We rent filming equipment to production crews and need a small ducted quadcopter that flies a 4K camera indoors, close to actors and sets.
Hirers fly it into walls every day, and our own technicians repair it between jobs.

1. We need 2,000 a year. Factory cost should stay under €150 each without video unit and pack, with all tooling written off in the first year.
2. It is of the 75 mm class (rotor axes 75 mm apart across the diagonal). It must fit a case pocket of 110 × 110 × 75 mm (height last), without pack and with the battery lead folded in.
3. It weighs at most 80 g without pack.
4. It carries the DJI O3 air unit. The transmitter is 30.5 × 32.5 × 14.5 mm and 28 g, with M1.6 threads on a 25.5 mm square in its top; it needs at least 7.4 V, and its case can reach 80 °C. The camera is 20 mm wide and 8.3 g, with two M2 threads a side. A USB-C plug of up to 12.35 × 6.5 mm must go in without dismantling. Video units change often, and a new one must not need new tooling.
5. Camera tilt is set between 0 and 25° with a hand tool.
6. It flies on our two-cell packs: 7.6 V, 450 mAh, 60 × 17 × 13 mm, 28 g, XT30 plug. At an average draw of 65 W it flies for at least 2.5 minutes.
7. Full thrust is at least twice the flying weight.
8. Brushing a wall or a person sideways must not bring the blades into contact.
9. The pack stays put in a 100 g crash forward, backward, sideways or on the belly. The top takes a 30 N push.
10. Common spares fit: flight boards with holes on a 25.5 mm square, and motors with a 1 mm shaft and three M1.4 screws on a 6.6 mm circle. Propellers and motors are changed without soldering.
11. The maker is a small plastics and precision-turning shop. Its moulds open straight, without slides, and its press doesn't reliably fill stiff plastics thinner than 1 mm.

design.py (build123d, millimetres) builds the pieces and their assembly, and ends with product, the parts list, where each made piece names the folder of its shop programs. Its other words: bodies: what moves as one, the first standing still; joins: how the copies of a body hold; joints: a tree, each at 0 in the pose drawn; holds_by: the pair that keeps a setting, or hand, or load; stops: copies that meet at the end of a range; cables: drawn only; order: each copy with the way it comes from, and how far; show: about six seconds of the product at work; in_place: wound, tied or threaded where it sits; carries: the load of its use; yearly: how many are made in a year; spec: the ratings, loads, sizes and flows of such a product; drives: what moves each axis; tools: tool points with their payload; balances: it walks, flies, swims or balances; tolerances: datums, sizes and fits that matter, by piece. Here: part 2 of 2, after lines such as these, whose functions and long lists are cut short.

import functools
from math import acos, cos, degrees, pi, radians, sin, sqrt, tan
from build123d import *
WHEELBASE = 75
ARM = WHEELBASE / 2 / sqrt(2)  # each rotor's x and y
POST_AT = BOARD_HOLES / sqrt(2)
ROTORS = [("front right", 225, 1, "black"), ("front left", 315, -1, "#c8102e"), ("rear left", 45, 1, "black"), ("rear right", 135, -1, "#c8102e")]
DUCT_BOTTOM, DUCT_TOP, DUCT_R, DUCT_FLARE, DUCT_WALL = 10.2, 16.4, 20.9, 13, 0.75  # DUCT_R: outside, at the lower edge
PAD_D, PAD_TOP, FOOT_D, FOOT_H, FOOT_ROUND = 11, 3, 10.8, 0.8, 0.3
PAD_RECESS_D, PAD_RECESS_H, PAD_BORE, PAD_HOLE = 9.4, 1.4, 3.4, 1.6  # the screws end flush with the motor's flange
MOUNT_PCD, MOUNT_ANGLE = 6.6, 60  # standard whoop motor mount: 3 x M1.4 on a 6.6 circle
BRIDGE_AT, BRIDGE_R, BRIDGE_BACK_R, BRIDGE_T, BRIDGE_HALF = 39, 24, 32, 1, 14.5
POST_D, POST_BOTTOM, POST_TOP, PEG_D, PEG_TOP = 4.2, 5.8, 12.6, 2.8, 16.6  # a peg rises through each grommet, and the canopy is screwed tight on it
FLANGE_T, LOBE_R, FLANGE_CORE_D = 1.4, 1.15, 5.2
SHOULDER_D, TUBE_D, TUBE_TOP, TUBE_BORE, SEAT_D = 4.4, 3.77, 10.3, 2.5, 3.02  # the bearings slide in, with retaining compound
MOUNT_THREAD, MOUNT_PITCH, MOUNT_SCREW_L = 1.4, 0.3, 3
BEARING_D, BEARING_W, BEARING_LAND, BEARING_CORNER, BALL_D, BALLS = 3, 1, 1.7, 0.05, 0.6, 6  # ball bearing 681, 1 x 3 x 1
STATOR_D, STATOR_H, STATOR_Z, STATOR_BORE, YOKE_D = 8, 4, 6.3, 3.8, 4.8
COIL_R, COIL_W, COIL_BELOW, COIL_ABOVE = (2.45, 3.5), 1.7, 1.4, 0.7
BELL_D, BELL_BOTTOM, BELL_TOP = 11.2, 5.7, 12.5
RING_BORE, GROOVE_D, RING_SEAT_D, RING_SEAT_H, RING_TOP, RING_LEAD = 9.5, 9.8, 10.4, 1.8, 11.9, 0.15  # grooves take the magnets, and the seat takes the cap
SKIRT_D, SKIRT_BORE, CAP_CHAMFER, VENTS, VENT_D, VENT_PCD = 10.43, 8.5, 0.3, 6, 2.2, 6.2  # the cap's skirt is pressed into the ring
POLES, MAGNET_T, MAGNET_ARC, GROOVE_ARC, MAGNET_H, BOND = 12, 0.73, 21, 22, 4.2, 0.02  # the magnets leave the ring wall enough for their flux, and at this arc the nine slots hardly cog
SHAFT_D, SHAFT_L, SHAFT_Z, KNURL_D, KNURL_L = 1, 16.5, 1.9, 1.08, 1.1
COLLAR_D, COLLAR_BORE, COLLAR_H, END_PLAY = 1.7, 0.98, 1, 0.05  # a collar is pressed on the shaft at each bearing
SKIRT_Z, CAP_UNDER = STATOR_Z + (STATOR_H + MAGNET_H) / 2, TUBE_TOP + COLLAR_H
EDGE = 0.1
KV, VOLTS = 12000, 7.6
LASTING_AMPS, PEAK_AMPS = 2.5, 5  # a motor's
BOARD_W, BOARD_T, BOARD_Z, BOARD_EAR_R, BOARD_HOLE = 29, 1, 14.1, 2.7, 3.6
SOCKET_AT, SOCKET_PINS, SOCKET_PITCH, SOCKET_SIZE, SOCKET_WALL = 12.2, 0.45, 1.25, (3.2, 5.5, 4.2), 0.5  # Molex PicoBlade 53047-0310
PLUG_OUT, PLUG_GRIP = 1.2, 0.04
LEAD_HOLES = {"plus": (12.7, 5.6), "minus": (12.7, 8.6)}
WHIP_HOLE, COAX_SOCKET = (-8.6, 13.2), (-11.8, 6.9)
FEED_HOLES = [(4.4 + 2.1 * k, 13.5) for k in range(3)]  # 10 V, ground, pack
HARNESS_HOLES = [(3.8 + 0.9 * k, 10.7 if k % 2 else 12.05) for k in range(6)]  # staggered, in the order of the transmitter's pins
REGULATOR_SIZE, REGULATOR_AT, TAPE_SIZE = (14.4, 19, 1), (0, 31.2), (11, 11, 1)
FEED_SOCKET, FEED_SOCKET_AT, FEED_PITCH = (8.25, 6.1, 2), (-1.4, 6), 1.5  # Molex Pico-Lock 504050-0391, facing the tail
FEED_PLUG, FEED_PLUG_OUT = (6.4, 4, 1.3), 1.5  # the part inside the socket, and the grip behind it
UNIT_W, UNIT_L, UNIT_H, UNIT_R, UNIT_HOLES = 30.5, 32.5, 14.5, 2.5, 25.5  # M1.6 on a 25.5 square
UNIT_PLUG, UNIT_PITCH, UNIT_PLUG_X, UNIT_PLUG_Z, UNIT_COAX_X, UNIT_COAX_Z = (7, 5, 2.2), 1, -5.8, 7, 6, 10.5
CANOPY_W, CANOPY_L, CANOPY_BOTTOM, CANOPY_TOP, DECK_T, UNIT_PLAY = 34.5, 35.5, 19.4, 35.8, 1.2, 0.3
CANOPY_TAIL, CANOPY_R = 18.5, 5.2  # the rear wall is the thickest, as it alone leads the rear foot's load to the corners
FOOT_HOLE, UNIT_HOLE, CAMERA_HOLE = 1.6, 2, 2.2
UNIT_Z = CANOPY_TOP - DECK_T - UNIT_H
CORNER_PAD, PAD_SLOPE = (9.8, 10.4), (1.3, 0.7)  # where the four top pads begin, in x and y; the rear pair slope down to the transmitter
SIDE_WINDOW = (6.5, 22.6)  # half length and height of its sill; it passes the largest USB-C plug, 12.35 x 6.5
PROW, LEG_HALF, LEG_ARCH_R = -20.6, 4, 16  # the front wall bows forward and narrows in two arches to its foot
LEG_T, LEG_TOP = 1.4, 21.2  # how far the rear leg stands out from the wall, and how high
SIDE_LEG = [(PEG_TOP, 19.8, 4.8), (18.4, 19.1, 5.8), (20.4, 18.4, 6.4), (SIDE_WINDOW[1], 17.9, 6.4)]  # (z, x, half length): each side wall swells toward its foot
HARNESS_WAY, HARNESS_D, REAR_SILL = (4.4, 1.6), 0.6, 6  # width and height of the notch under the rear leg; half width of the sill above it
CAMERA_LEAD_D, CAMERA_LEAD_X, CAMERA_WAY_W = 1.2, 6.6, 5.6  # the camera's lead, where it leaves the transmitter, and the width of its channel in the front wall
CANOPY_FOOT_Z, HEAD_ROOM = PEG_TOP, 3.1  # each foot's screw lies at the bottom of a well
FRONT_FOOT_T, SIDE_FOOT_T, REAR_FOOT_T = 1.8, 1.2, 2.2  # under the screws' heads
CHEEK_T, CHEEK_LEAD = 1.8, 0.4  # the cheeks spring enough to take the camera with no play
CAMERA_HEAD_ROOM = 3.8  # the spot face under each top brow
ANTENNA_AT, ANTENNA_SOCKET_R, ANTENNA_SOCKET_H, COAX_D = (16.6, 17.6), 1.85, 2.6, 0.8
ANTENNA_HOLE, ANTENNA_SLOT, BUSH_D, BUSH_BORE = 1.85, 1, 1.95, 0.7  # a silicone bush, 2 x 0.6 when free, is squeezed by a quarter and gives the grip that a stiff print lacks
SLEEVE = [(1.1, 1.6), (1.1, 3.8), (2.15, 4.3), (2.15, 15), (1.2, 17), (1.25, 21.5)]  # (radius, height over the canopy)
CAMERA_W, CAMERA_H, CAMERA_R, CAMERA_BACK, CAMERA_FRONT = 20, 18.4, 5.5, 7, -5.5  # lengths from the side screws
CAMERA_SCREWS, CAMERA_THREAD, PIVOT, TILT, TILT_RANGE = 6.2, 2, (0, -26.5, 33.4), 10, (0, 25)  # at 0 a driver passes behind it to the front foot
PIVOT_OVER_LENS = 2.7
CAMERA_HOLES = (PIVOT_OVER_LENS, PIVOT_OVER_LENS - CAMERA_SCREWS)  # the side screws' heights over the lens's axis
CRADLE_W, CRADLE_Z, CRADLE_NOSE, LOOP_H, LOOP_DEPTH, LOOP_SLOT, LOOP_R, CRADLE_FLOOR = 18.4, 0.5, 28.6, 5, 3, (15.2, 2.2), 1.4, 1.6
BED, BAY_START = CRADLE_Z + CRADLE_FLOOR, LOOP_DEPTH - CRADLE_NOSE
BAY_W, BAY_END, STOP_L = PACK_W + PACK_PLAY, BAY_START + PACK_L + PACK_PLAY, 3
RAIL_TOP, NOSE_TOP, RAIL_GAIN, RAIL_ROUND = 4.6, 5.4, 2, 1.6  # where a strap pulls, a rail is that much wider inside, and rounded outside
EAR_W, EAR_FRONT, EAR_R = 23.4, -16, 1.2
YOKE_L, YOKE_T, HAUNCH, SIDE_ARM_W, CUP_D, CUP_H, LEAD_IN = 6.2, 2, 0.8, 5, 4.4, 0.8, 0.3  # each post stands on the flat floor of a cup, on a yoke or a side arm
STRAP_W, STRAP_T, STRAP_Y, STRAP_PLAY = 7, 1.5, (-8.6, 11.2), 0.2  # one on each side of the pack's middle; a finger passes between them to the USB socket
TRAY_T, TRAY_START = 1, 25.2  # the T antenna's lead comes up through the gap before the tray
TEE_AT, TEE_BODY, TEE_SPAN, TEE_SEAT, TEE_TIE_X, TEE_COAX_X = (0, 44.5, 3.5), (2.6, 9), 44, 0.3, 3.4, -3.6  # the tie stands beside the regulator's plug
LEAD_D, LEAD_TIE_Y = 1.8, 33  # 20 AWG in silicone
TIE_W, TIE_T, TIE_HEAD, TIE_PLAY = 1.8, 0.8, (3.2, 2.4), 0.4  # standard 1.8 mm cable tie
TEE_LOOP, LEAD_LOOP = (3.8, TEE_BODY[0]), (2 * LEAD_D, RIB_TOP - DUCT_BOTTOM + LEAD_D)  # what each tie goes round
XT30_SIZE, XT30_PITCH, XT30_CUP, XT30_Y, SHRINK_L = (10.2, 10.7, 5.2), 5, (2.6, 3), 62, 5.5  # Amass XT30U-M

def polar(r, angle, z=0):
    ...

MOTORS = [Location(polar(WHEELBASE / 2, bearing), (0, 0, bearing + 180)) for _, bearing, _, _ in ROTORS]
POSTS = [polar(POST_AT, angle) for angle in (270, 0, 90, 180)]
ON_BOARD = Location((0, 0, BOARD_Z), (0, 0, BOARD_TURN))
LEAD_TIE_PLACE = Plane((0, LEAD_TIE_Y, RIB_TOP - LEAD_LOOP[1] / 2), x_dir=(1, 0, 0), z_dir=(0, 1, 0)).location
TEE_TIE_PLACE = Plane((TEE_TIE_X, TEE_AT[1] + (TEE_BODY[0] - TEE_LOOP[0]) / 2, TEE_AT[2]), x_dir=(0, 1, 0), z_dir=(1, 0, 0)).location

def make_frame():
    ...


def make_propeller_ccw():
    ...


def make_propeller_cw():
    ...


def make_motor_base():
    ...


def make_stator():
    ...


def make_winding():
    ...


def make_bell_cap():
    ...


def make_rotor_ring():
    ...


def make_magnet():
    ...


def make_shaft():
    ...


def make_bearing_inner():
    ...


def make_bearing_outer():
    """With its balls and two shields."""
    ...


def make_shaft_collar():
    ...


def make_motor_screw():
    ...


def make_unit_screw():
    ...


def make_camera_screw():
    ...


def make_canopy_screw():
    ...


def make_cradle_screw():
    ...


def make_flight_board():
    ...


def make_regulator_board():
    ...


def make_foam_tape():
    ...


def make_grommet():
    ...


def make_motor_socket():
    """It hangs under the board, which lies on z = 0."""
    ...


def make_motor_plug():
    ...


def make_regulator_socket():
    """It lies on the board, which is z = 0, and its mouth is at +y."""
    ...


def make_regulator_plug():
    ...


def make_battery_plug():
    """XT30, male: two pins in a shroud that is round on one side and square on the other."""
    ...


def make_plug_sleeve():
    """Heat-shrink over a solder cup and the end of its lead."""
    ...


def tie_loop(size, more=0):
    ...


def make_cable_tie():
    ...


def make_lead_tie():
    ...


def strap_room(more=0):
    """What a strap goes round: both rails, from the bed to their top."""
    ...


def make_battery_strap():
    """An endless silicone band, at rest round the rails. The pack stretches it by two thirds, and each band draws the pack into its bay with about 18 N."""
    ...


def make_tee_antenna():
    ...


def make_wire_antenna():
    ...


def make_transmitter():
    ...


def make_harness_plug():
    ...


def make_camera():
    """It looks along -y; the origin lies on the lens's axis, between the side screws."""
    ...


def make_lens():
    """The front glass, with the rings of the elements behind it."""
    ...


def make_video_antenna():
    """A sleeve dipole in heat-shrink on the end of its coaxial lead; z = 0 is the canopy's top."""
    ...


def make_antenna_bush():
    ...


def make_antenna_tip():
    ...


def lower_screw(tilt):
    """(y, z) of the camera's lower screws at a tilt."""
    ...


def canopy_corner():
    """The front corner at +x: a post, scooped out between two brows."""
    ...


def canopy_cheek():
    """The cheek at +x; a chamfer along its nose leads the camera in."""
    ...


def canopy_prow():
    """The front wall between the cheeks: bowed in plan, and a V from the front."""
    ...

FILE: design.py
def make_canopy():
    deck = CANOPY_TOP - DECK_T
    inner, outer = CAMERA_W / 2, CAMERA_W / 2 + CHEEK_T
    half_w, half_l = CANOPY_W / 2, CANOPY_L / 2
    front = [canopy_corner(), canopy_cheek(), canopy_prow()]
    with BuildPart() as side_leg:
        for z, x, half in SIDE_LEG:
            with BuildSketch(Plane.XY.offset(z)):
                with Locations((UNIT_W / 2, 0)):
                    Ellipse(half, x - UNIT_W / 2, rotation=90)
        loft()
    with BuildPart() as canopy:
        # the half at +x: the wall round the transmitter, its front, and the antenna socket
        with BuildSketch(Plane.XY.offset(CANOPY_BOTTOM)) as plan:
            Rectangle(half_w, CANOPY_TAIL, align=(Align.MIN, Align.MIN))
            fillet(plan.vertices().group_by(Axis.X)[-1].sort_by(Axis.Y)[-1], CANOPY_R)
        extrude(amount=CANOPY_TOP - CANOPY_BOTTOM)
        add(front)
        with BuildSketch(Plane.XY.offset(CANOPY_TOP)):
            with Locations(ANTENNA_AT):
                with Locations(polar(-1, 45)):
                    SlotCenterToCenter(2, 2 * ANTENNA_SOCKET_R, rotation=45)
        extrude(amount=-ANTENNA_SOCKET_H)
        # a V leg at the tail and a swelling leg at the side, each with its foot on a post's peg
        with BuildSketch(Plane.XZ.offset(-half_l)):
            Polygon((0, CANOPY_FOOT_Z), (LEG_HALF, CANOPY_FOOT_Z), (inner, CANOPY_BOTTOM), (inner, LEG_TOP), (0, LEG_TOP), align=None)
        extrude(amount=LEG_T, both=True)
        with BuildSketch(Plane.XY.offset(CANOPY_FOOT_Z)):
            with Locations((0, POST_AT)):
                Ellipse(LEG_HALF - EDGE, -PROW - POST_AT)
        extrude(amount=LEG_TOP - CANOPY_FOOT_Z)
        with BuildSketch(Plane.YZ.offset(half_w)):  # the side wall deepens toward its foot
            Polygon((-SIDE_LEG[0][2], CANOPY_FOOT_Z), (SIDE_LEG[0][2], CANOPY_FOOT_Z), (CORNER_PAD[1], CANOPY_BOTTOM), (-CORNER_PAD[1], CANOPY_BOTTOM), align=None)
        extrude(amount=UNIT_W / 2 - half_w)
        add(side_leg.part)
        # the pocket, open below; windows that leave four corner posts and let the air reach the transmitter
        with BuildSketch(Plane.XY.offset(deck)):
            RectangleRounded(UNIT_W + 2 * UNIT_PLAY, UNIT_L + 2 * UNIT_PLAY, UNIT_R + UNIT_PLAY)
        extrude(amount=-deck, mode=Mode.SUBTRACT)
        with BuildSketch(Plane.YZ):
            sill, knee = SIDE_WINDOW[1], SIDE_WINDOW[1] + CORNER_PAD[1] - SIDE_WINDOW[0]
            Polygon((-SIDE_WINDOW[0], sill), (SIDE_WINDOW[0], sill), (CORNER_PAD[1], knee), (CORNER_PAD[1], CANOPY_TOP), (-CORNER_PAD[1], CANOPY_TOP), (-CORNER_PAD[1], knee), align=None)
        extrude(amount=CANOPY_W, mode=Mode.SUBTRACT)
        with BuildSketch(Plane.XZ):  # the rear window's sill is the top of the leg, and the harness passes under it
            Polygon((0, LEG_TOP), (REAR_SILL, LEG_TOP), (inner, LEG_TOP + inner - REAR_SILL), (inner, CANOPY_TOP - PAD_SLOPE[1]), (inner + PAD_SLOPE[0], CANOPY_TOP), (0, CANOPY_TOP), align=None)
        extrude(amount=-CANOPY_L, mode=Mode.SUBTRACT)
        # wells for the feet's screws, open to the pocket at the ends and to the outside at the sides; a spot face for the camera's upper screw
        for y, foot in ((1 - POST_AT, FRONT_FOOT_T), (POST_AT - 1, REAR_FOOT_T)):
            with BuildSketch(Plane.XY.offset(CANOPY_FOOT_Z + foot)):
                with Locations((0, y)):
                    SlotCenterToCenter(2, HEAD_ROOM, rotation=90)
            extrude(amount=CANOPY_TOP, mode=Mode.SUBTRACT)
        with BuildSketch(Plane.XY.offset(CANOPY_FOOT_Z + SIDE_FOOT_T)):
            with Locations((POST_AT + 1, 0)):
                SlotCenterToCenter(2, HEAD_ROOM)
        extrude(amount=CANOPY_TOP, mode=Mode.SUBTRACT)
        with BuildSketch(Plane.YZ.offset(outer)):
            with Locations(PIVOT[1:]):
                Circle(CAMERA_HEAD_ROOM / 2)
        extrude(amount=half_w, mode=Mode.SUBTRACT)
        # holes: four feet, the transmitter's screws, the antenna's lead, the camera's pivot and its curved slot
        with BuildSketch():
            with Locations(*POSTS):
                Circle(FOOT_HOLE / 2)
            with GridLocations(UNIT_HOLES, UNIT_HOLES, 2, 2):
                Circle(UNIT_HOLE / 2)
            with Locations(ANTENNA_AT):
                Circle(ANTENNA_HOLE / 2)
                Rectangle(3, ANTENNA_SLOT, rotation=45, align=(Align.MIN, Align.CENTER))
        extrude(amount=CANOPY_TOP, mode=Mode.SUBTRACT)
        with Locations((*ANTENNA_AT, CANOPY_TOP)):
            CounterSinkHole(ANTENNA_HOLE / 2, ANTENNA_HOLE / 2 + LEAD_IN, ANTENNA_SOCKET_H, 90)
        with BuildSketch(Plane.YZ):
            with Locations(PIVOT[1:]):
                Circle(CAMERA_HOLE / 2)
            slack = degrees((CAMERA_HOLE - CAMERA_THREAD) / 2 / CAMERA_SCREWS)
            with BuildLine(mode=Mode.PRIVATE) as path:
                ThreePointArc(*[lower_screw(t) for t in (TILT_RANGE[0] + slack, TILT, TILT_RANGE[1] - slack)])
            SlotArc(path.wire(), CAMERA_HOLE)
        extrude(amount=half_w, mode=Mode.SUBTRACT)
        split(bisect_by=Plane.YZ)
        mirror(about=Plane.YZ)
        with Locations((-LEG_HALF, half_l, CANOPY_FOOT_Z)):  # the canopy comes down over the harness, beside the rear foot
            Box(HARNESS_WAY[0], 4 * LEG_T, HARNESS_WAY[1], align=(Align.MAX, Align.CENTER, Align.MIN), mode=Mode.SUBTRACT)
        with BuildSketch():  # the camera's lead rises through a channel inside the front wall as the transmitter slides in along the rear wall
            room = CAMERA_LEAD_D / 2 + UNIT_PLAY
            with Locations((CAMERA_LEAD_X + room, -UNIT_L / 2)):
                RectangleRounded(CAMERA_WAY_W, 2 * CAMERA_LEAD_D, room, align=(Align.MAX, Align.CENTER))
        extrude(amount=deck, mode=Mode.SUBTRACT)
    return canopy.part


def make_cradle():
    inside, outside, under = LOOP_SLOT[0] / 2, CRADLE_W / 2, POST_BOTTOM - YOKE_T
    tail, bar = TEE_AT[1] - TEE_BODY[0] / 2 + TEE_SEAT, TEE_AT[1] + TEE_BODY[0] / 2 - TEE_LOOP[0] - TIE_T
    root, wide, lip, notch = POST_AT + YOKE_L / 2, inside - RAIL_GAIN, BAY_W / 2, STRAP_W / 2 + STRAP_PLAY
    ears = [(EAR_FRONT, STRAP_Y[0] - notch), (STRAP_Y[0] + notch, STRAP_Y[1] - notch)]
    groove = strap_room(2 * STRAP_T) - strap_room()
    with BuildPart() as ear:
        for start, end in ears:
            with BuildSketch(Plane.XY.offset(CRADLE_Z)) as plan:
                with Locations((lip, start)):
                    Rectangle(EAR_W / 2 - lip, end - start, align=(Align.MIN, Align.MIN))
                fillet(plan.vertices().group_by(Axis.X)[-1], EAR_R)
            extrude(amount=RAIL_TOP - CRADLE_Z)
        with BuildSketch(Plane.XZ) as section:  # each ear slopes up to its rail, and a chamfer leads the pack in
            Polygon((lip + LEAD_IN, CRADLE_Z), (EAR_W / 2, CRADLE_Z), (EAR_W / 2, BED), (outside, RAIL_TOP), (lip, RAIL_TOP), (lip, CRADLE_Z + LEAD_IN), align=None)
            fillet(section.vertices().group_by(Axis.X)[-1].sort_by(Axis.Y)[0], EAR_R)
        extrude(amount=CRADLE_NOSE, both=True, mode=Mode.INTERSECT)
    with BuildPart() as cradle:
        # the half at +x: a rail, its ears, and the arm from the middle ear to the side post
        with BuildSketch(Plane.YZ.offset(inside)):
            Polygon((BAY_START, BED), (tail, BED), (tail, RAIL_TOP), (-POST_AT, RAIL_TOP), (-POST_AT, NOSE_TOP), (BAY_START, NOSE_TOP), align=None)
        extrude(amount=outside - inside)
        with BuildSketch(Plane.XY.offset(BED)):
            Polygon((inside, SIDE_ARM_W / 2), (inside, root), (wide, root), (wide, ears[1][1]), align=None)
            Polygon((inside, YOKE_L - root), (inside, -SIDE_ARM_W / 2), (wide, ears[1][0]), (wide, YOKE_L - root), align=None)
        extrude(amount=RAIL_TOP - BED)
        add(ear.part)
        with BuildSketch(Plane.XZ):
            knee = EAR_W / 2 + under - BED
            Polygon((inside, BED), (EAR_W / 2, BED), (knee, under), (POST_AT, under), (POST_AT, POST_BOTTOM), (inside + POST_BOTTOM - RAIL_TOP, POST_BOTTOM), (inside, RAIL_TOP), align=None)
        extrude(amount=SIDE_ARM_W / 2, both=True)
        for end, foot in ((1, inside), (-1, wide)):
            with BuildSketch(Plane.XZ.offset(end * POST_AT)):  # a yoke under the posts at nose and tail
                Polygon((0, under), (foot - HAUNCH, under), (foot, under - HAUNCH), (outside, under - HAUNCH), (outside, NOSE_TOP), (outside + NOSE_TOP - POST_BOTTOM, POST_BOTTOM), (0, POST_BOTTOM), align=None)
            extrude(amount=YOKE_L / 2, both=True)
        mirror(about=Plane.YZ)
        for y in STRAP_Y:  # each strap lies in a groove round the rails
            extrude(Pos(0, y) * groove, amount=notch, both=True, mode=Mode.SUBTRACT)
        with BuildSketch(Plane.XZ.offset(CRADLE_NOSE)):  # the loop at the nose; its lower bar is the pack's front stop
            with Locations((0, CRADLE_Z)):
                RectangleRounded(CRADLE_W, LOOP_H, LOOP_R, align=(Align.CENTER, Align.MIN))
            with Locations((0, BED)):
                RectangleRounded(*LOOP_SLOT, LOOP_R / 2, align=(Align.CENTER, Align.MIN), mode=Mode.SUBTRACT)
        extrude(amount=-LOOP_DEPTH)
        with Locations(*[Pos(post) * Pos(0, 0, POST_BOTTOM + CUP_H) for post in POSTS]):
            Cylinder(YOKE_L / 2, YOKE_T + CUP_H, align=(Align.CENTER, Align.CENTER, Align.MAX))
            Hole(CUP_D / 2, CUP_H)
            Cone(CUP_D / 2, CUP_D / 2 + LEAD_IN, LEAD_IN, align=(Align.CENTER, Align.CENTER, Align.MAX), mode=Mode.SUBTRACT)
            Hole(FOOT_HOLE / 2)
        with BuildSketch(Plane.YZ):  # the tail: a tray for the regulator, and a bar in which the T antenna lies
            Polygon((TRAY_START, BED), (tail, BED), (tail, RAIL_TOP), (bar, RAIL_TOP), (bar, BED + TRAY_T), (TRAY_START, BED + TRAY_T), align=None)
        extrude(amount=inside, both=True)
        with BuildSketch(Plane.YZ):  # the pack's rear stop
            Polygon((BAY_END, BED), (BAY_END, CRADLE_Z), (BAY_END + STOP_L, CRADLE_Z), (BAY_END + STOP_L + CRADLE_FLOOR, BED), align=None)
        extrude(amount=outside, both=True)
        with Locations(TEE_AT):
            Cylinder(TEE_BODY[0] / 2, CRADLE_W, rotation=(0, 90, 0), mode=Mode.SUBTRACT)
        with Locations((TEE_COAX_X, tail, BED + TRAY_T)):  # ways for the antenna's lead and its tie
            Box(2 * COAX_D, 2 * TEE_LOOP[0], RAIL_TOP, align=(Align.CENTER, Align.CENTER, Align.MIN), mode=Mode.SUBTRACT)
        with BuildSketch(Plane(TEE_TIE_PLACE)):
            Rectangle(*[size + 2 * (TIE_T + TIE_PLAY) for size in TEE_LOOP])
            add(tie_loop(TEE_LOOP), mode=Mode.SUBTRACT)
        extrude(amount=TIE_W / 2 + TIE_PLAY, both=True, mode=Mode.SUBTRACT)
    return cradle.part


# ================================================================ Places

def on_motors(z, turn=0):
    return [motor * Location((0, 0, z), (0, 0, turn)) for motor in MOTORS]


BEARING_PLACES = [motor * Pos(0, 0, z) for motor in MOTORS for z in (PAD_TOP, TUBE_TOP - BEARING_W)]
COLLAR_PLACES = [motor * Pos(0, 0, z) for motor in MOTORS for z in (PAD_TOP - END_PLAY - COLLAR_H, TUBE_TOP)]
MAGNET_PLACES = [place * Rot(0, 0, 360 * k / POLES) for place in on_motors(STATOR_Z + STATOR_H / 2) for k in range(POLES)]
MOTOR_SCREW_PLACES = [motor * Location(polar(MOUNT_PCD / 2, MOUNT_ANGLE + 120 * k, PAD_RECESS_H), (180, 0, 0)) for motor in MOTORS for k in range(3)]
PROP_PLACES = [Pos(polar(WHEELBASE / 2, bearing, BELL_TOP)) for _, bearing, _, _ in ROTORS]
SOCKET_PLACES = [Location(polar(SOCKET_AT, bearing, BOARD_Z), (0, 0, bearing)) for _, bearing, _, _ in ROTORS]
CAMERA_PLACE = Location(PIVOT, (-TILT, 0, 0)) * Pos(0, 0, -PIVOT_OVER_LENS)
CAMERA_SCREW_PLACES = [CAMERA_PLACE * Location((side * (CAMERA_W / 2 + CHEEK_T), 0, z), (0, 90 * side, 0)) for z in CAMERA_HOLES for side in (1, -1)]
CANOPY_SCREW_PLACES = [Pos(post.X, post.Y, CANOPY_FOOT_Z + foot) for post, foot in zip(POSTS, (FRONT_FOOT_T, SIDE_FOOT_T, REAR_FOOT_T, SIDE_FOOT_T))]
UNIT_SCREW_PLACES = [Pos(x * UNIT_HOLES / 2, y * UNIT_HOLES / 2, CANOPY_TOP) for x in (1, -1) for y in (1, -1)]
ANTENNA_PLACES = [Pos(side * ANTENNA_AT[0], ANTENNA_AT[1], CANOPY_TOP) for side in (1, -1)]
TAPE_PLACE = Pos(*REGULATOR_AT, BED + TRAY_T)
REGULATOR_PLACE = TAPE_PLACE * Pos(0, 0, TAPE_SIZE[2])
FEED_PLACE = REGULATOR_PLACE * Pos(*FEED_SOCKET_AT, REGULATOR_SIZE[2])

if __name__ == "__main__":
    base, stator, winding, cap, ring, magnet, shaft = make_motor_base(), make_stator(), make_winding(), make_bell_cap(), make_rotor_ring(), make_magnet(), make_shaft()
    outer, inner, collar = make_bearing_outer(), make_bearing_inner(), make_shaft_collar()
    ccw, cw, grommet, socket, plug = make_propeller_ccw(), make_propeller_cw(), make_grommet(), make_motor_socket(), make_motor_plug()
    motor_screw, unit_screw, camera_screw, canopy_screw, cradle_screw = make_motor_screw(), make_unit_screw(), make_camera_screw(), make_canopy_screw(), make_cradle_screw()
    antenna, bush, tip, sleeve, strap = make_video_antenna(), make_antenna_bush(), make_antenna_tip(), make_plug_sleeve(), make_battery_strap()
    assembly = Compound(children=[
        Location() * make_frame(),  # Frame-1
        *[place * base for place in on_motors(PAD_TOP)],  # Motor base
        *[place * stator for place in on_motors(STATOR_Z)],  # Stator
        *[place * winding for place in on_motors(STATOR_Z)],  # Winding
        *[place * outer for place in BEARING_PLACES],  # Bearing outer ring
        *[place * inner for place in BEARING_PLACES],  # Bearing inner ring
        *[place * shaft for place in on_motors(SHAFT_Z)],  # Shaft
        *[place * cap for place in on_motors(SKIRT_Z)],  # Bell cap
        *[place * ring for place in on_motors(BELL_BOTTOM)],  # Rotor ring
        *[place * magnet for place in MAGNET_PLACES],  # Magnet
        *[place * collar for place in COLLAR_PLACES],  # Shaft collar
        *[place * motor_screw for place in MOTOR_SCREW_PLACES],  # Motor screw
        *[place * ccw for place in PROP_PLACES[0::2]],  # Propeller CCW
        *[place * cw for place in PROP_PLACES[1::2]],  # Propeller CW
        ON_BOARD * make_flight_board(),  # Flight board-1
        *[Pos(post.X, post.Y, POST_TOP) * grommet for post in POSTS],  # Grommet
        *[place * socket for place in SOCKET_PLACES],  # Motor socket
        *[place * plug for place in SOCKET_PLACES],  # Motor plug
        Pos((ON_BOARD * Pos(*WHIP_HOLE)).position) * make_wire_antenna(),  # Wire antenna-1
        Location() * make_cradle(),  # Cradle-1
        *[Location((post.X, post.Y, POST_BOTTOM - YOKE_T), (180, 0, 0)) * cradle_screw for post in POSTS],  # Cradle screw
        *[Pos(0, y, 0) * strap for y in STRAP_Y],  # Battery strap
        TAPE_PLACE * make_foam_tape(),  # Foam tape-1
        REGULATOR_PLACE * make_regulator_board(),  # Regulator board-1
        FEED_PLACE * make_regulator_socket(),  # Regulator socket-1
        FEED_PLACE * make_regulator_plug(),  # Regulator plug-1
        Pos(TEE_AT) * make_tee_antenna(),  # T antenna-1
        Pos(0, XT30_Y, XT30_SIZE[2] / 2) * make_battery_plug(),  # Battery plug-1
        *[Pos(side * XT30_PITCH / 2, XT30_Y, XT30_SIZE[2] / 2) * sleeve for side in (1, -1)],  # Plug sleeve
        TEE_TIE_PLACE * make_cable_tie(),  # Cable tie-1
        LEAD_TIE_PLACE * make_lead_tie(),  # Lead tie-1
        Location() * make_canopy(),  # Canopy-1
        *[place * canopy_screw for place in CANOPY_SCREW_PLACES],  # Canopy screw
        Pos(0, 0, UNIT_Z) * make_transmitter(),  # Transmitter-1
        *[place * unit_screw for place in UNIT_SCREW_PLACES],  # Transmitter screw
        Pos(UNIT_PLUG_X, UNIT_L / 2 + 1, UNIT_Z + UNIT_PLUG_Z) * make_harness_plug(),  # Harness plug-1
        *[place * antenna for place in ANTENNA_PLACES],  # Video antenna
        *[place * Pos(0, 0, -ANTENNA_SOCKET_H) * bush for place in ANTENNA_PLACES],  # Antenna bush
        *[place * Pos(0, 0, SLEEVE[-1][1]) * tip for place in ANTENNA_PLACES],  # Antenna tip
        CAMERA_PLACE * make_camera(),  # Camera-1
        CAMERA_PLACE * make_lens(),  # Lens-1
        *[place * camera_screw for place in CAMERA_SCREW_PLACES],  # Camera screw
    ])


# ================================================================ Wiring

BEND = 3.2  # the least radius of a cable, in diameters


def cable(d, finish, stations, first="frame"):
    """A cable through (point, direction) stations; its first one lies on that body."""
    return {"d": d, "finish": f"{finish} rubber", "through": [["frame" if k else first, *([round(v, 2) for v in vector] for vector in station)] for k, station in enumerate(stations)]}


def wire(d, finish, corners, first="frame"):
    """A cable that runs straight from corner to corner and rounds each one."""
    corners = [Vector(corner) for corner in corners]
    ways = [(b - a).normalized() for a, b in zip(corners, corners[1:])]
    stations = [(corners[0], ways[0])]
    for corner, come, go in zip(corners[1:], ways, ways[1:]):
        reach = BEND * d * tan(radians(come.get_angle(go)) / 2)
        stations += [(corner - come * reach, come), (corner + go * reach, go)]
    return cable(d, finish, [*stations, (corners[-1], ways[-1])], first)


def board_point(u, v, z):
    return (ON_BOARD * Pos(u, v, z)).position


def motor_wires(motor, side, finish):
    """Three 26 AWG wires leave the winding between two lobes, run twisted beside the diagonal strut, and rise into the plug."""
    d, sag, run, steps = 0.8, 3.6, 6.1, 24  # the run passes over the battery straps
    plug_x, plug_z = WHEELBASE / 2 - SOCKET_AT, BOARD_Z - SOCKET_SIZE[2] - PLUG_OUT
    with BuildLine() as path:
        FilletPolyline((COIL_R[1], 0, STATOR_Z - 1.3), (10, side * 2.8, sag), (16, side * 2.8, sag), (plug_x, 0, run), (plug_x, 0, plug_z), radius=3.2)
    middle = path.wire()
    ease = lambda s, start, end: (1 - cos(pi * min(max((s - start) / (end - start), 0), 1))) / 2

    def point(k, s):
        way = middle % s
        over = way.cross(Vector(0, 1, 0)).normalized()
        fold, turn = pi / 3 * (ease(s, 0.1, 0.3) - ease(s, 0.6, 0.8)), 2 * pi * ease(s, 0.1, 0.85)  # the flat row folds into a bundle, which turns once
        pitch = d + EDGE / 2 + (SOCKET_PITCH - d - EDGE / 2) * ease(s, 0.75, 1)
        a, b = k * pitch * cos(fold), pitch * sin(fold) * (2 / 3 - abs(k))
        return (motor * Pos(middle @ s + over.cross(way) * (a * cos(turn) - b * sin(turn)) + over * (a * sin(turn) + b * cos(turn)))).position

    way = lambda k, s: (point(k, min(s + 0.001, 1)) - point(k, max(s - 0.001, 0))).normalized()
    return [cable(d, finish, [(point(k, n / steps), way(k, n / steps)) for n in range(steps + 1)]) for k in (-1, 0, 1)]


def battery_lead(pole, side, finish):
    """Down from the board, past the rear post, through the tie under the frame's rear rib and into the plug."""
    x, y, z = board_point(*LEAD_HOLES[pole], 0)
    cup, lane, low, tied, level = side * XT30_PITCH / 2, side * LEAD_D / 2, 7.6, DUCT_BOTTOM - LEAD_D / 2, XT30_SIZE[2] / 2
    return wire(LEAD_D, finish, [(x, y, z), (x, y, low), (x + 0.5, POST_AT + 5.3 + side * 0.1, low), (lane, LEAD_TIE_Y - 3.5 + side * 0.6, tied), (lane, TEE_AT[1] + 2.5, tied), (cup, XT30_Y - SHRINK_L - 2.5, level), (cup, XT30_Y - XT30_CUP[1], level)])


def harness_wire(k, finish):
    """From its hole in the flight board, through the notch under the canopy's rear leg, and round to pin k + 1 of the transmitter's plug."""
    x, y, z = board_point(*HARNESS_HOLES[k], BOARD_T)
    lane, pin = -LEG_HALF - HARNESS_WAY[0] / 2 + (k - 2.5) * (HARNESS_D + EDGE / 2), UNIT_PLUG_X + (k - 2.5) * UNIT_PITCH
    level, back, top = CANOPY_FOOT_Z + HARNESS_WAY[1] / 2, UNIT_L / 2 + 5.5, UNIT_Z + UNIT_PLUG_Z
    return wire(HARNESS_D, finish, [(x, y, z), (x, y, level), (lane, x + y - lane, level), (lane, back, level), (pin, back, top), (pin, UNIT_L / 2 + 1, top)])

def regulator_wire(k, finish):
    """24 AWG, from the flight board over the regulator to the tail, where a loop leaves slack to draw the plug."""
    d, level = 0.9, 8.2
    x, y, z = board_point(*FEED_HOLES[k], 0)
    end = (FEED_PLACE * Pos((1 - k) * FEED_PITCH, FEED_SOCKET[1] / 2 + FEED_PLUG_OUT, FEED_SOCKET[2] / 2)).position
    lane, wide, turn = k - 4.7, k - 9.8, end.Y + 6 - 1.2 * k
    return wire(d, finish, [(x, y, z), (x, y, level), (x, POST_AT + 2, level), (lane, ARM - 2, level), (lane, ARM + 3, level), (wide, BRIDGE_AT, level), (wide, turn, level), (end.X, turn, end.Z), end])


def antenna_lead(side):
    x, y, port, port_x = side * ANTENNA_AT[0], ANTENNA_AT[1], UNIT_Z + UNIT_COAX_Z, side * UNIT_COAX_X
    return wire(COAX_D, "black", [(x, y, CANOPY_TOP - ANTENNA_SOCKET_H), (x, y, port - 0.4), (x - side * 4.5, y + 5, port - 0.4), (port_x, y + 4, port), (port_x, UNIT_L / 2 - 0.5, port)])


def camera_lead():
    """A loop between camera and transmitter leaves slack for the tilt, and keeps clear of the front foot's screw."""
    start, face = (CAMERA_PLACE * Pos(7, CAMERA_BACK + 0.4, 2)).position, -UNIT_L / 2
    low = start.Z - 8
    return wire(CAMERA_LEAD_D, "black", [start, (2.2, face - 1.9, start.Z), (2.2, face - 1.1, low), (CAMERA_LEAD_X, face - 0.4, low)], "camera")


def tee_lead():
    """Down beside the finger's way, along the rail inside the rear strap, and under the regulator's edge to the tail."""
    start, lane, level = board_point(*COAX_SOCKET, -1.7), 1 - LOOP_SLOT[0] / 2, BED + TRAY_T + TAPE_SIZE[2] / 2
    tape_start, tape_end = (REGULATOR_AT[1] + end * TAPE_SIZE[1] / 2 for end in (-1, 1))
    low = BED + COAX_D + EDGE  # under the rear yoke
    return wire(COAX_D, "black", [start, start + (2.5, 2.5, -0.3), (-7.6, 1.5, 7.6), (TEE_COAX_X, 6, low), (TEE_COAX_X, POST_AT + YOKE_L / 2, low), (lane, tape_start - 1, level), (lane, tape_end + 0.5, level),
                                  (TEE_COAX_X, tape_end + 4, level), (TEE_COAX_X, TEE_AT[1] - TEE_BODY[0] / 2, TEE_AT[2])])


# Supply rails
#   pack, 7.6 V (2S 450 mAh, sold apart), 9 A mean, 23 A peak: XT30 plug > 20 AWG pair > flight board > four bridges, 5 V converter, regulator board
#   10 V, 2 A: flight board > three 24 AWG wires and a keyed 3.5 A plug > 4 A fuse > step-up converter on the regulator board > flight board > harness > transmitter > camera
#   5 V, 2 A: step-down converter on the flight board > diode > 3.3 V, 0.5 A: processor, gyro, log memory, receiver, four motor processors
#   USB, 5 V: through a diode of its own to the 3.3 V regulator only; the 5 V, pack and 10 V rails stay dead
# Loads and inputs
#   each motor, 2.5 A lasting, 5 A peak: its own gate driver and three N-channel half bridges > keyed socket and plug > three twisted wires
#     the plugs are the 1.25 mm kind of all such craft: a contact carries 1.4 A rms in hover, and 4 A, twice its rating, for the seconds of a full-throttle climb
#   rotor speed: back-EMF, on the same three wires; no brakes, encoders or fans
#   transmitter: six-wire harness (pins 1 to 6: 10 V, ground, serial in, serial out, ground, control); camera: coaxial bundle; video antennas: one coaxial lead each
#   receiver: T antenna on a U.FL lead, wire antenna soldered in
#   stop: the radio's arming switch or a lost link shuts all four bridges; the XT30 plug is the only disconnect
#   protection: a keyed plug, a surge diode across the pack, the video supply's fuse and a low-voltage warning; the motors have no fuse, since one that blew would drop the craft
cables = [
    *[w for motor, side, (_, _, _, finish) in zip(MOTORS, (1, -1, 1, -1), ROTORS) for w in motor_wires(motor, side, finish)],
    battery_lead("plus", 1, "#c8102e"), battery_lead("minus", -1, "black"),
    *[harness_wire(k, finish) for k, finish in enumerate(("#c8102e", "black", "white", "grey", "brown", "yellow"))],
    *[regulator_wire(k, finish) for k, finish in enumerate(("yellow", "black", "#c8102e"))],
    antenna_lead(1), antenna_lead(-1), camera_lead(), tee_lead(),
]


# ================================================================ Product

def copies(name, count, first=1):
    return [f"{name}-{first + k}" for k in range(count)]


def of_motor(name, m, count=1):
    return copies(name, count, m * count + 1)


def propeller_of(m):
    return f"Propeller {'CCW' if ROTORS[m][2] > 0 else 'CW'}-{m // 2 + 1}"


def thread(male, d, pitch, start, end):
    return {"male": male, "d": d, "pitch": pitch, "from": list(start), "to": list(end)}


def bought_screw(name, d, pitch, length, finish):
    return {"bought": name, "material": "stainless steel 304" if finish == "stainless steel" else "steel", "finish": finish, "threads": [thread(True, d, pitch, (0, 0, 0), (0, 0, -length))]}


def motor_joins(m):
    base, stator, shaft, cap, ring = (f"{name}-{m + 1}" for name in ("Motor base", "Stator", "Shaft", "Bell cap", "Rotor ring"))
    return [[stator, base, "glue"], [shaft, cap, "press"], [cap, ring, "press"],
            *[[outer, base, "glue"] for outer in of_motor("Bearing outer ring", m, 2)],  # the compound sets with the shaft in place, which lines the pair up
            *[[magnet, ring, "glue"] for magnet in of_motor("Magnet", m, POLES)], *[[collar, shaft, "press"] for collar in of_motor("Shaft collar", m, 2)], [propeller_of(m), shaft, "press"],
            [f"Motor socket-{m + 1}", "Flight board-1", "solder"], [f"Motor plug-{m + 1}", f"Motor socket-{m + 1}", "press"]]  # the plug has a friction lock


UP, DOWN = [0, 0, 1], [0, 0, -1]


def put(names, way, travel):
    return {"put": names if isinstance(names, list) else [names], "from": list(way), "travel": travel}


def motor_steps(m):
    one = lambda name: f"{name}-{m + 1}"
    lower, upper = zip(of_motor("Bearing outer ring", m, 2), of_motor("Bearing inner ring", m, 2))
    lower_collar, upper_collar = of_motor("Shaft collar", m, 2)
    # The magnets go in unmagnetised; the finished bell is magnetised with twelve poles and balanced to G2.5 with epoxy putty
    bell = [{"put": [one("Rotor ring")]}, put(one("Bell cap"), UP, 4), put(of_motor("Magnet", m, POLES), DOWN, 8), put(one("Shaft"), UP, 14), put(upper_collar, DOWN, 11)]
    return [{"group": f"motor {m + 1}", "steps": [
        {"put": [one("Motor base")]}, put(list(lower), DOWN, 3), put(list(upper), UP, 3), put([one("Stator"), one("Winding")], UP, 8),
        {"group": f"bell {m + 1}", "steps": bell}, put(f"@bell {m + 1}", UP, 12), put(lower_collar, DOWN, 3)]},  # pressed on last, against a feeler as thick as the end play
        put(f"@motor {m + 1}", UP, 18), put(of_motor("Motor screw", m, 3), DOWN, 6)]


def spin(turns, seconds):
    return {"move": {name: 360 * n * sense for (name, _, sense, _), n in zip(ROTORS, turns)}, "seconds": seconds, "steady": True}


TORQUE_PER_AMP = 60 / (2 * pi * KV)
WOUND_STATOR, BEARING, CAMERA, ANTENNA = "wound stator for brushless motor 0804, 9 slots, 12000 KV, 7.6 V 38 W", "ball bearing 681, 1 x 3 x 1, open", "DJI O3 camera module, 4K", "5.8 GHz sleeve dipole antenna, U.FL"

product = {
    "name": "75 mm ducted FPV quadcopter with 4K camera",
    "yearly": 2000,
    "balances": True,
    "pieces": {
        "Frame": {"folder": "frame", "material": "PP", "finish": "#5a5755 plastic"},
        "Canopy": {"folder": "canopy", "material": "ASA", "finish": "#2e2d30 plastic"},
        "Cradle": {"folder": "cradle", "material": "PETG", "finish": "#1c1c1c plastic"},
        "Propeller CCW": {"folder": "propeller_ccw", "material": "PC", "finish": "clear"},
        "Propeller CW": {"folder": "propeller_cw", "material": "PC", "finish": "clear"},
        "Motor base": {"folder": "motor_base", "material": "aluminium 7075-T6", "finish": "aluminium",
                       "threads": [thread(False, MOUNT_THREAD, MOUNT_PITCH, polar(MOUNT_PCD / 2, MOUNT_ANGLE + 120 * k), polar(MOUNT_PCD / 2, MOUNT_ANGLE + 120 * k, FLANGE_T)) for k in range(3)]},
        "Bell cap": {"folder": "bell_cap", "material": "aluminium 7075-T6", "finish": "aluminium"},
        "Rotor ring": {"folder": "rotor_ring", "material": "free-cutting steel 11SMnPb30", "finish": "nickel"},
        "Flight board": {"folder": "flight_board", "material": "FR4", "finish": "black plastic"},
        "Regulator board": {"folder": "regulator_board", "material": "FR4", "finish": "black plastic"},
        "Stator": {"bought": WOUND_STATOR, "material": "electrical steel", "finish": "#4c5a50 paint", "grams": 0.68},
        "Winding": {"bought": WOUND_STATOR, "material": "copper", "finish": "copper", "grams": 0.4},
        "Magnet": {"bought": "arc magnet N52H, R4.88 x 21 deg x 4.2 x 0.73, unmagnetised", "material": "neodymium", "finish": "nickel", "grams": 0.038},
        "Shaft": {"bought": "motor shaft 1 x 16.5, knurled, hardened and ground", "material": "stainless steel 420", "finish": "stainless steel", "grams": 0.1},
        "Bearing outer ring": {"bought": BEARING, "material": "steel", "finish": "steel", "grams": 0.025},
        "Bearing inner ring": {"bought": BEARING, "material": "steel", "finish": "steel", "grams": 0.01},
        "Shaft collar": {"bought": "brass press-on collar for 1 mm motor shafts, 1.7 x 1", "material": "brass", "finish": "brass"},
        "Motor screw": bought_screw("micro pan head screw M1.4 x 3, cross recess, with thread lock", MOUNT_THREAD, MOUNT_PITCH, MOUNT_SCREW_L, "blackened steel"),
        # A nylon patch locks the screws that pass through the canopy, since a liquid lock would crack its ASA
        "Transmitter screw": bought_screw("micro pan head screw M1.6 x 4, cross recess, with nylon patch", 1.6, 0.35, 4, "stainless steel"),
        "Camera screw": bought_screw("button head socket screw M2 x 4 with nylon patch", CAMERA_THREAD, 0.4, 4, "stainless steel"),
        "Canopy screw": bought_screw("thread-forming low head screw for plastics 1.4 x 8", 1.4, -0.45, 8, "blackened steel"),
        "Cradle screw": bought_screw("thread-forming pan head screw for plastics 1.4 x 5", 1.4, -0.45, 5, "blackened steel"),
        "Grommet": {"bought": "silicone damping grommet for flight boards, 4.8 x 4.5", "material": "silicone", "finish": "black rubber"},
        "Foam tape": {"bought": "double-sided foam tape 11 x 11 x 1", "material": "foam", "finish": "black rubber"},
        "Battery strap": {"bought": "endless silicone battery strap 7 x 1.5, 42 round", "material": "silicone", "finish": "black rubber"},
        "Regulator socket": {"bought": "Molex Pico-Lock 504050-0391 socket, 3 pins, 3.5 A", "material": "PA6", "finish": "black plastic", "grams": 0.12},
        "Regulator plug": {"bought": "Molex Pico-Lock 504051-0301 plug, 3 pins, 3.5 A", "material": "PA6", "finish": "black plastic", "grams": 0.07},
        "Motor socket": {"bought": "Molex PicoBlade 53047-0310 socket, 3 pins", "material": "PA6", "finish": "white plastic", "grams": 0.07},
        "Motor plug": {"bought": "Molex PicoBlade 51021-0300 plug, 3 pins", "material": "PA6", "finish": "white plastic", "grams": 0.06},
        "Harness plug": {"bought": "JST SH plug, 6 pins", "material": "PA6", "finish": "white plastic", "grams": 0.08},
        "Battery plug": {"bought": "XT30 battery plug, 7.6 V 15 A, 30 A peak", "material": "PA6", "finish": "yellow plastic", "grams": 0.9},
        "Plug sleeve": {"bought": "heat-shrink sleeve 3.2 x 5.5", "material": "TPE", "finish": "black rubber"},
        "Cable tie": {"bought": "cable tie 1.8 x 71", "material": "PA6", "finish": "black plastic"},
        "Lead tie": {"bought": "cable tie 1.8 x 100", "material": "PA6", "finish": "black plastic"},
        "Antenna bush": {"bought": "silicone tube 2 x 0.6, 2.6 long, slit", "material": "silicone", "finish": "black rubber"},
        "T antenna": {"bought": "2.4 GHz T antenna, U.FL", "material": "PVC", "finish": "black plastic", "grams": 0.4},
        "Wire antenna": {"bought": "2.4 GHz wire antenna, 31 long", "material": "copper", "finish": "black plastic", "grams": 0.03},
        "Transmitter": {"bought": "DJI O3 air unit video transmitter, 7.4 to 26.4 V", "material": "aluminium", "finish": "#8c8b8e paint", "grams": 28,
                        "threads": [thread(False, 1.6, 0.35, (p.position.X, p.position.Y, UNIT_H), (p.position.X, p.position.Y, UNIT_H - 4)) for p in UNIT_SCREW_PLACES]},
        "Camera": {"bought": CAMERA, "material": "aluminium", "finish": "#3a3938 paint", "grams": 7.8,
                   "threads": [thread(False, CAMERA_THREAD, 0.4, (side * CAMERA_W / 2, 0, z), (side * (CAMERA_W / 2 - 3), 0, z)) for side in (1, -1) for z in CAMERA_HOLES]},
        "Lens": {"bought": CAMERA, "material": "glass", "finish": "#08090b plastic", "grams": 0.5},
        "Video antenna": {"bought": ANTENNA, "material": "PVC", "finish": "#242325 plastic", "grams": 0.68},
        "Antenna tip": {"bought": ANTENNA, "material": "PTFE", "finish": "#e4e4e2 plastic", "grams": 0.02},
    },
    "bodies": {
        "frame": ["Frame-1"],
        **{f"{name} rotor": [propeller_of(m), *of_motor("Magnet", m, POLES), *of_motor("Bearing inner ring", m, 2), *of_motor("Shaft collar", m, 2), *[f"{piece}-{m + 1}" for piece in ("Bell cap", "Rotor ring", "Shaft")]]
           for m, (name, _, _, _) in enumerate(ROTORS)},
        "camera": ["Camera-1", "Lens-1", *copies("Camera screw", 4)],
    },
    "joins": [
        *[join for m in range(4) for join in motor_joins(m)],
        *[[grommet, "Flight board-1", "snap"] for grommet in copies("Grommet", 4)],  # pulled in until the waist seats
        *[[f"Antenna bush-{k}", other, "press"] for k in (1, 2) for other in (f"Video antenna-{k}", "Canopy-1")],
        *[[sleeve, "Battery plug-1", "press"] for sleeve in copies("Plug sleeve", 2)],  # shrunk on
        ["Cable tie-1", "Cradle-1", "tie"], ["Cable tie-1", "T antenna-1", "tie"], ["Lead tie-1", "Frame-1", "tie"], *[[strap, "Cradle-1", "tie"] for strap in copies("Battery strap", 2)],
        ["Wire antenna-1", "Flight board-1", "solder"], ["Harness plug-1", "Transmitter-1", "press"],
        ["Foam tape-1", "Cradle-1", "glue"], ["Regulator board-1", "Foam tape-1", "glue"],
        ["Regulator socket-1", "Regulator board-1", "solder"], ["Regulator plug-1", "Regulator socket-1", "press"],  # the plug has a latch too
    ],
    "joints": [
        *[{"name": name, "type": "hinge", "on": "frame", "moves": f"{name} rotor", "at": list(polar(WHEELBASE / 2, bearing, TUBE_TOP)), "axis": UP} for name, bearing, _, _ in ROTORS],
        {"name": "camera tilt", "type": "hinge", "on": "frame", "moves": "camera", "at": list(PIVOT), "axis": [-1, 0, 0], "range": [t - TILT for t in TILT_RANGE], "holds_by": ["Camera-1", "Canopy-1"]},
    ],
    "stops": [{"joint": "camera tilt", "at": t - TILT, "between": ["Camera screw-3", "Canopy-1"]} for t in TILT_RANGE],
    # The speed is the motor's without load; its propeller holds it to about 54,000 rpm
    "drives": [{"joint": name, "by": [f"Stator-{m + 1}", f"Rotor ring-{m + 1}"], "rated": round(TORQUE_PER_AMP * LASTING_AMPS, 4), "peak": round(TORQUE_PER_AMP * PEAK_AMPS, 4), "speed": KV * VOLTS * 6, "brake": False}
               for m, (name, _, _, _) in enumerate(ROTORS)],
    "tools": [{"on": "Cradle-1", "at": [0, (BAY_START + BAY_END) / 2, BED], "payload_kg": 0.028}],  # the pack, which is sold apart, goes into the bay, under both straps
    "carries": [{"on": ["Cradle-1"], "newtons": 5.5}, {"on": ["Transmitter-1"], "newtons": 30}],  # the pack in a 20 g landing; a hand on the top
    "tolerances": {"Bell cap": {"features": [{"at": [SKIRT_D / 2, 0, RING_SEAT_H / 2], "size": "js7"}]}},  # the skirt's press fit in the ring
    "cables": cables,
    "order": [
        {"put": ["Frame-1"]},
        *[step for m in range(4) for step in motor_steps(m)],
        # The battery lead, the regulator's lead and the harness are soldered to the flight board on the bench
        {"group": "flight board", "steps": [{"put": ["Flight board-1"]}, put(copies("Motor socket", 4), DOWN, 5), put(copies("Grommet", 4), UP, 5)]},
        put("@flight board", UP, 12),
        put(copies("Motor plug", 4), DOWN, 10), put("Wire antenna-1", DOWN, 2),  # the plugs are crimped to the motors' wires beforehand
        put("Battery plug-1", [0, 1, 0], 10), put(copies("Plug sleeve", 2), [0, -1, 0], 4), {"put": ["Lead tie-1"], "in_place": "tied"},
        {"group": "regulator", "steps": [{"put": ["Regulator board-1"]}, put("Regulator socket-1", UP, 4)]},
        {"group": "cradle", "steps": [{"put": ["Cradle-1"]}, {"put": copies("Battery strap", 2), "in_place": "threaded"}, put("T antenna-1", [0, 1, 0], 10), {"put": ["Cable tie-1"], "in_place": "tied"},
                                      put("Foam tape-1", UP, 8), put("@regulator", UP, 8)]},
        put("@cradle", DOWN, 10), put(copies("Cradle screw", 4), DOWN, 8), put("Regulator plug-1", [0, 1, 0], 6),  # two plugs and four screws free the cradle again
        put([propeller_of(m) for m in range(4)], UP, 8),
        # Each antenna's lead slips in through the socket's slot, and its bush is pushed down round it
        {"group": "canopy", "steps": [{"put": ["Canopy-1"]}, put(copies("Antenna bush", 2), UP, 4), put(["Video antenna-1", "Antenna tip-1"], UP, 4), put(["Video antenna-2", "Antenna tip-2"], UP, 4),
                                      put("Transmitter-1", DOWN, 20), put(copies("Transmitter screw", 4), UP, 6)]},
        put("@canopy", UP, 10), put(copies("Canopy screw", 4), UP, 30), put("Harness plug-1", [0, 1, 0], 6),
        # The camera comes wired to the transmitter and hangs on its lead until now
        put(["Camera-1", "Lens-1"], [0, -1, 0], 16), put(["Camera screw-1", "Camera screw-3"], [1, 0, 0], 8), put(["Camera screw-2", "Camera screw-4"], [-1, 0, 0], 8),
    ],
    "show": [{"move": {"camera tilt": TILT_RANGE[1] - TILT}, "seconds": 0.7}, {"move": {"camera tilt": 0}, "seconds": 0.5},
             spin((0.5, 0.5, 0.5, 0.5), 0.8), spin((3, 3, 3, 3), 1.4), spin((4, 4, 5, 5), 1), spin((5, 6, 7, 6), 1), spin((7, 7, 9, 7), 1)],
    "spec": {"grams": 70.6, "size": [98, None, 66], "volts": VOLTS, "watts": 65,
             # the pack in a 100 g crash: on the loop, the rear stop, an ear and a rail
             "loads": [{"on": "Cradle-1", "newtons": 27.5, "way": way, "at": at} for way, at in (
                 ([0, -1, 0], [0, BAY_START, (CRADLE_Z + BED) / 2]), ([0, 1, 0], [0, BAY_END, (CRADLE_Z + BED) / 2]),
                 ([1, 0, 0], [BAY_W / 2, 0, (CRADLE_Z + BED) / 2]), (UP, [LOOP_SLOT[0] / 2, STRAP_Y[1], BED]))]},
}
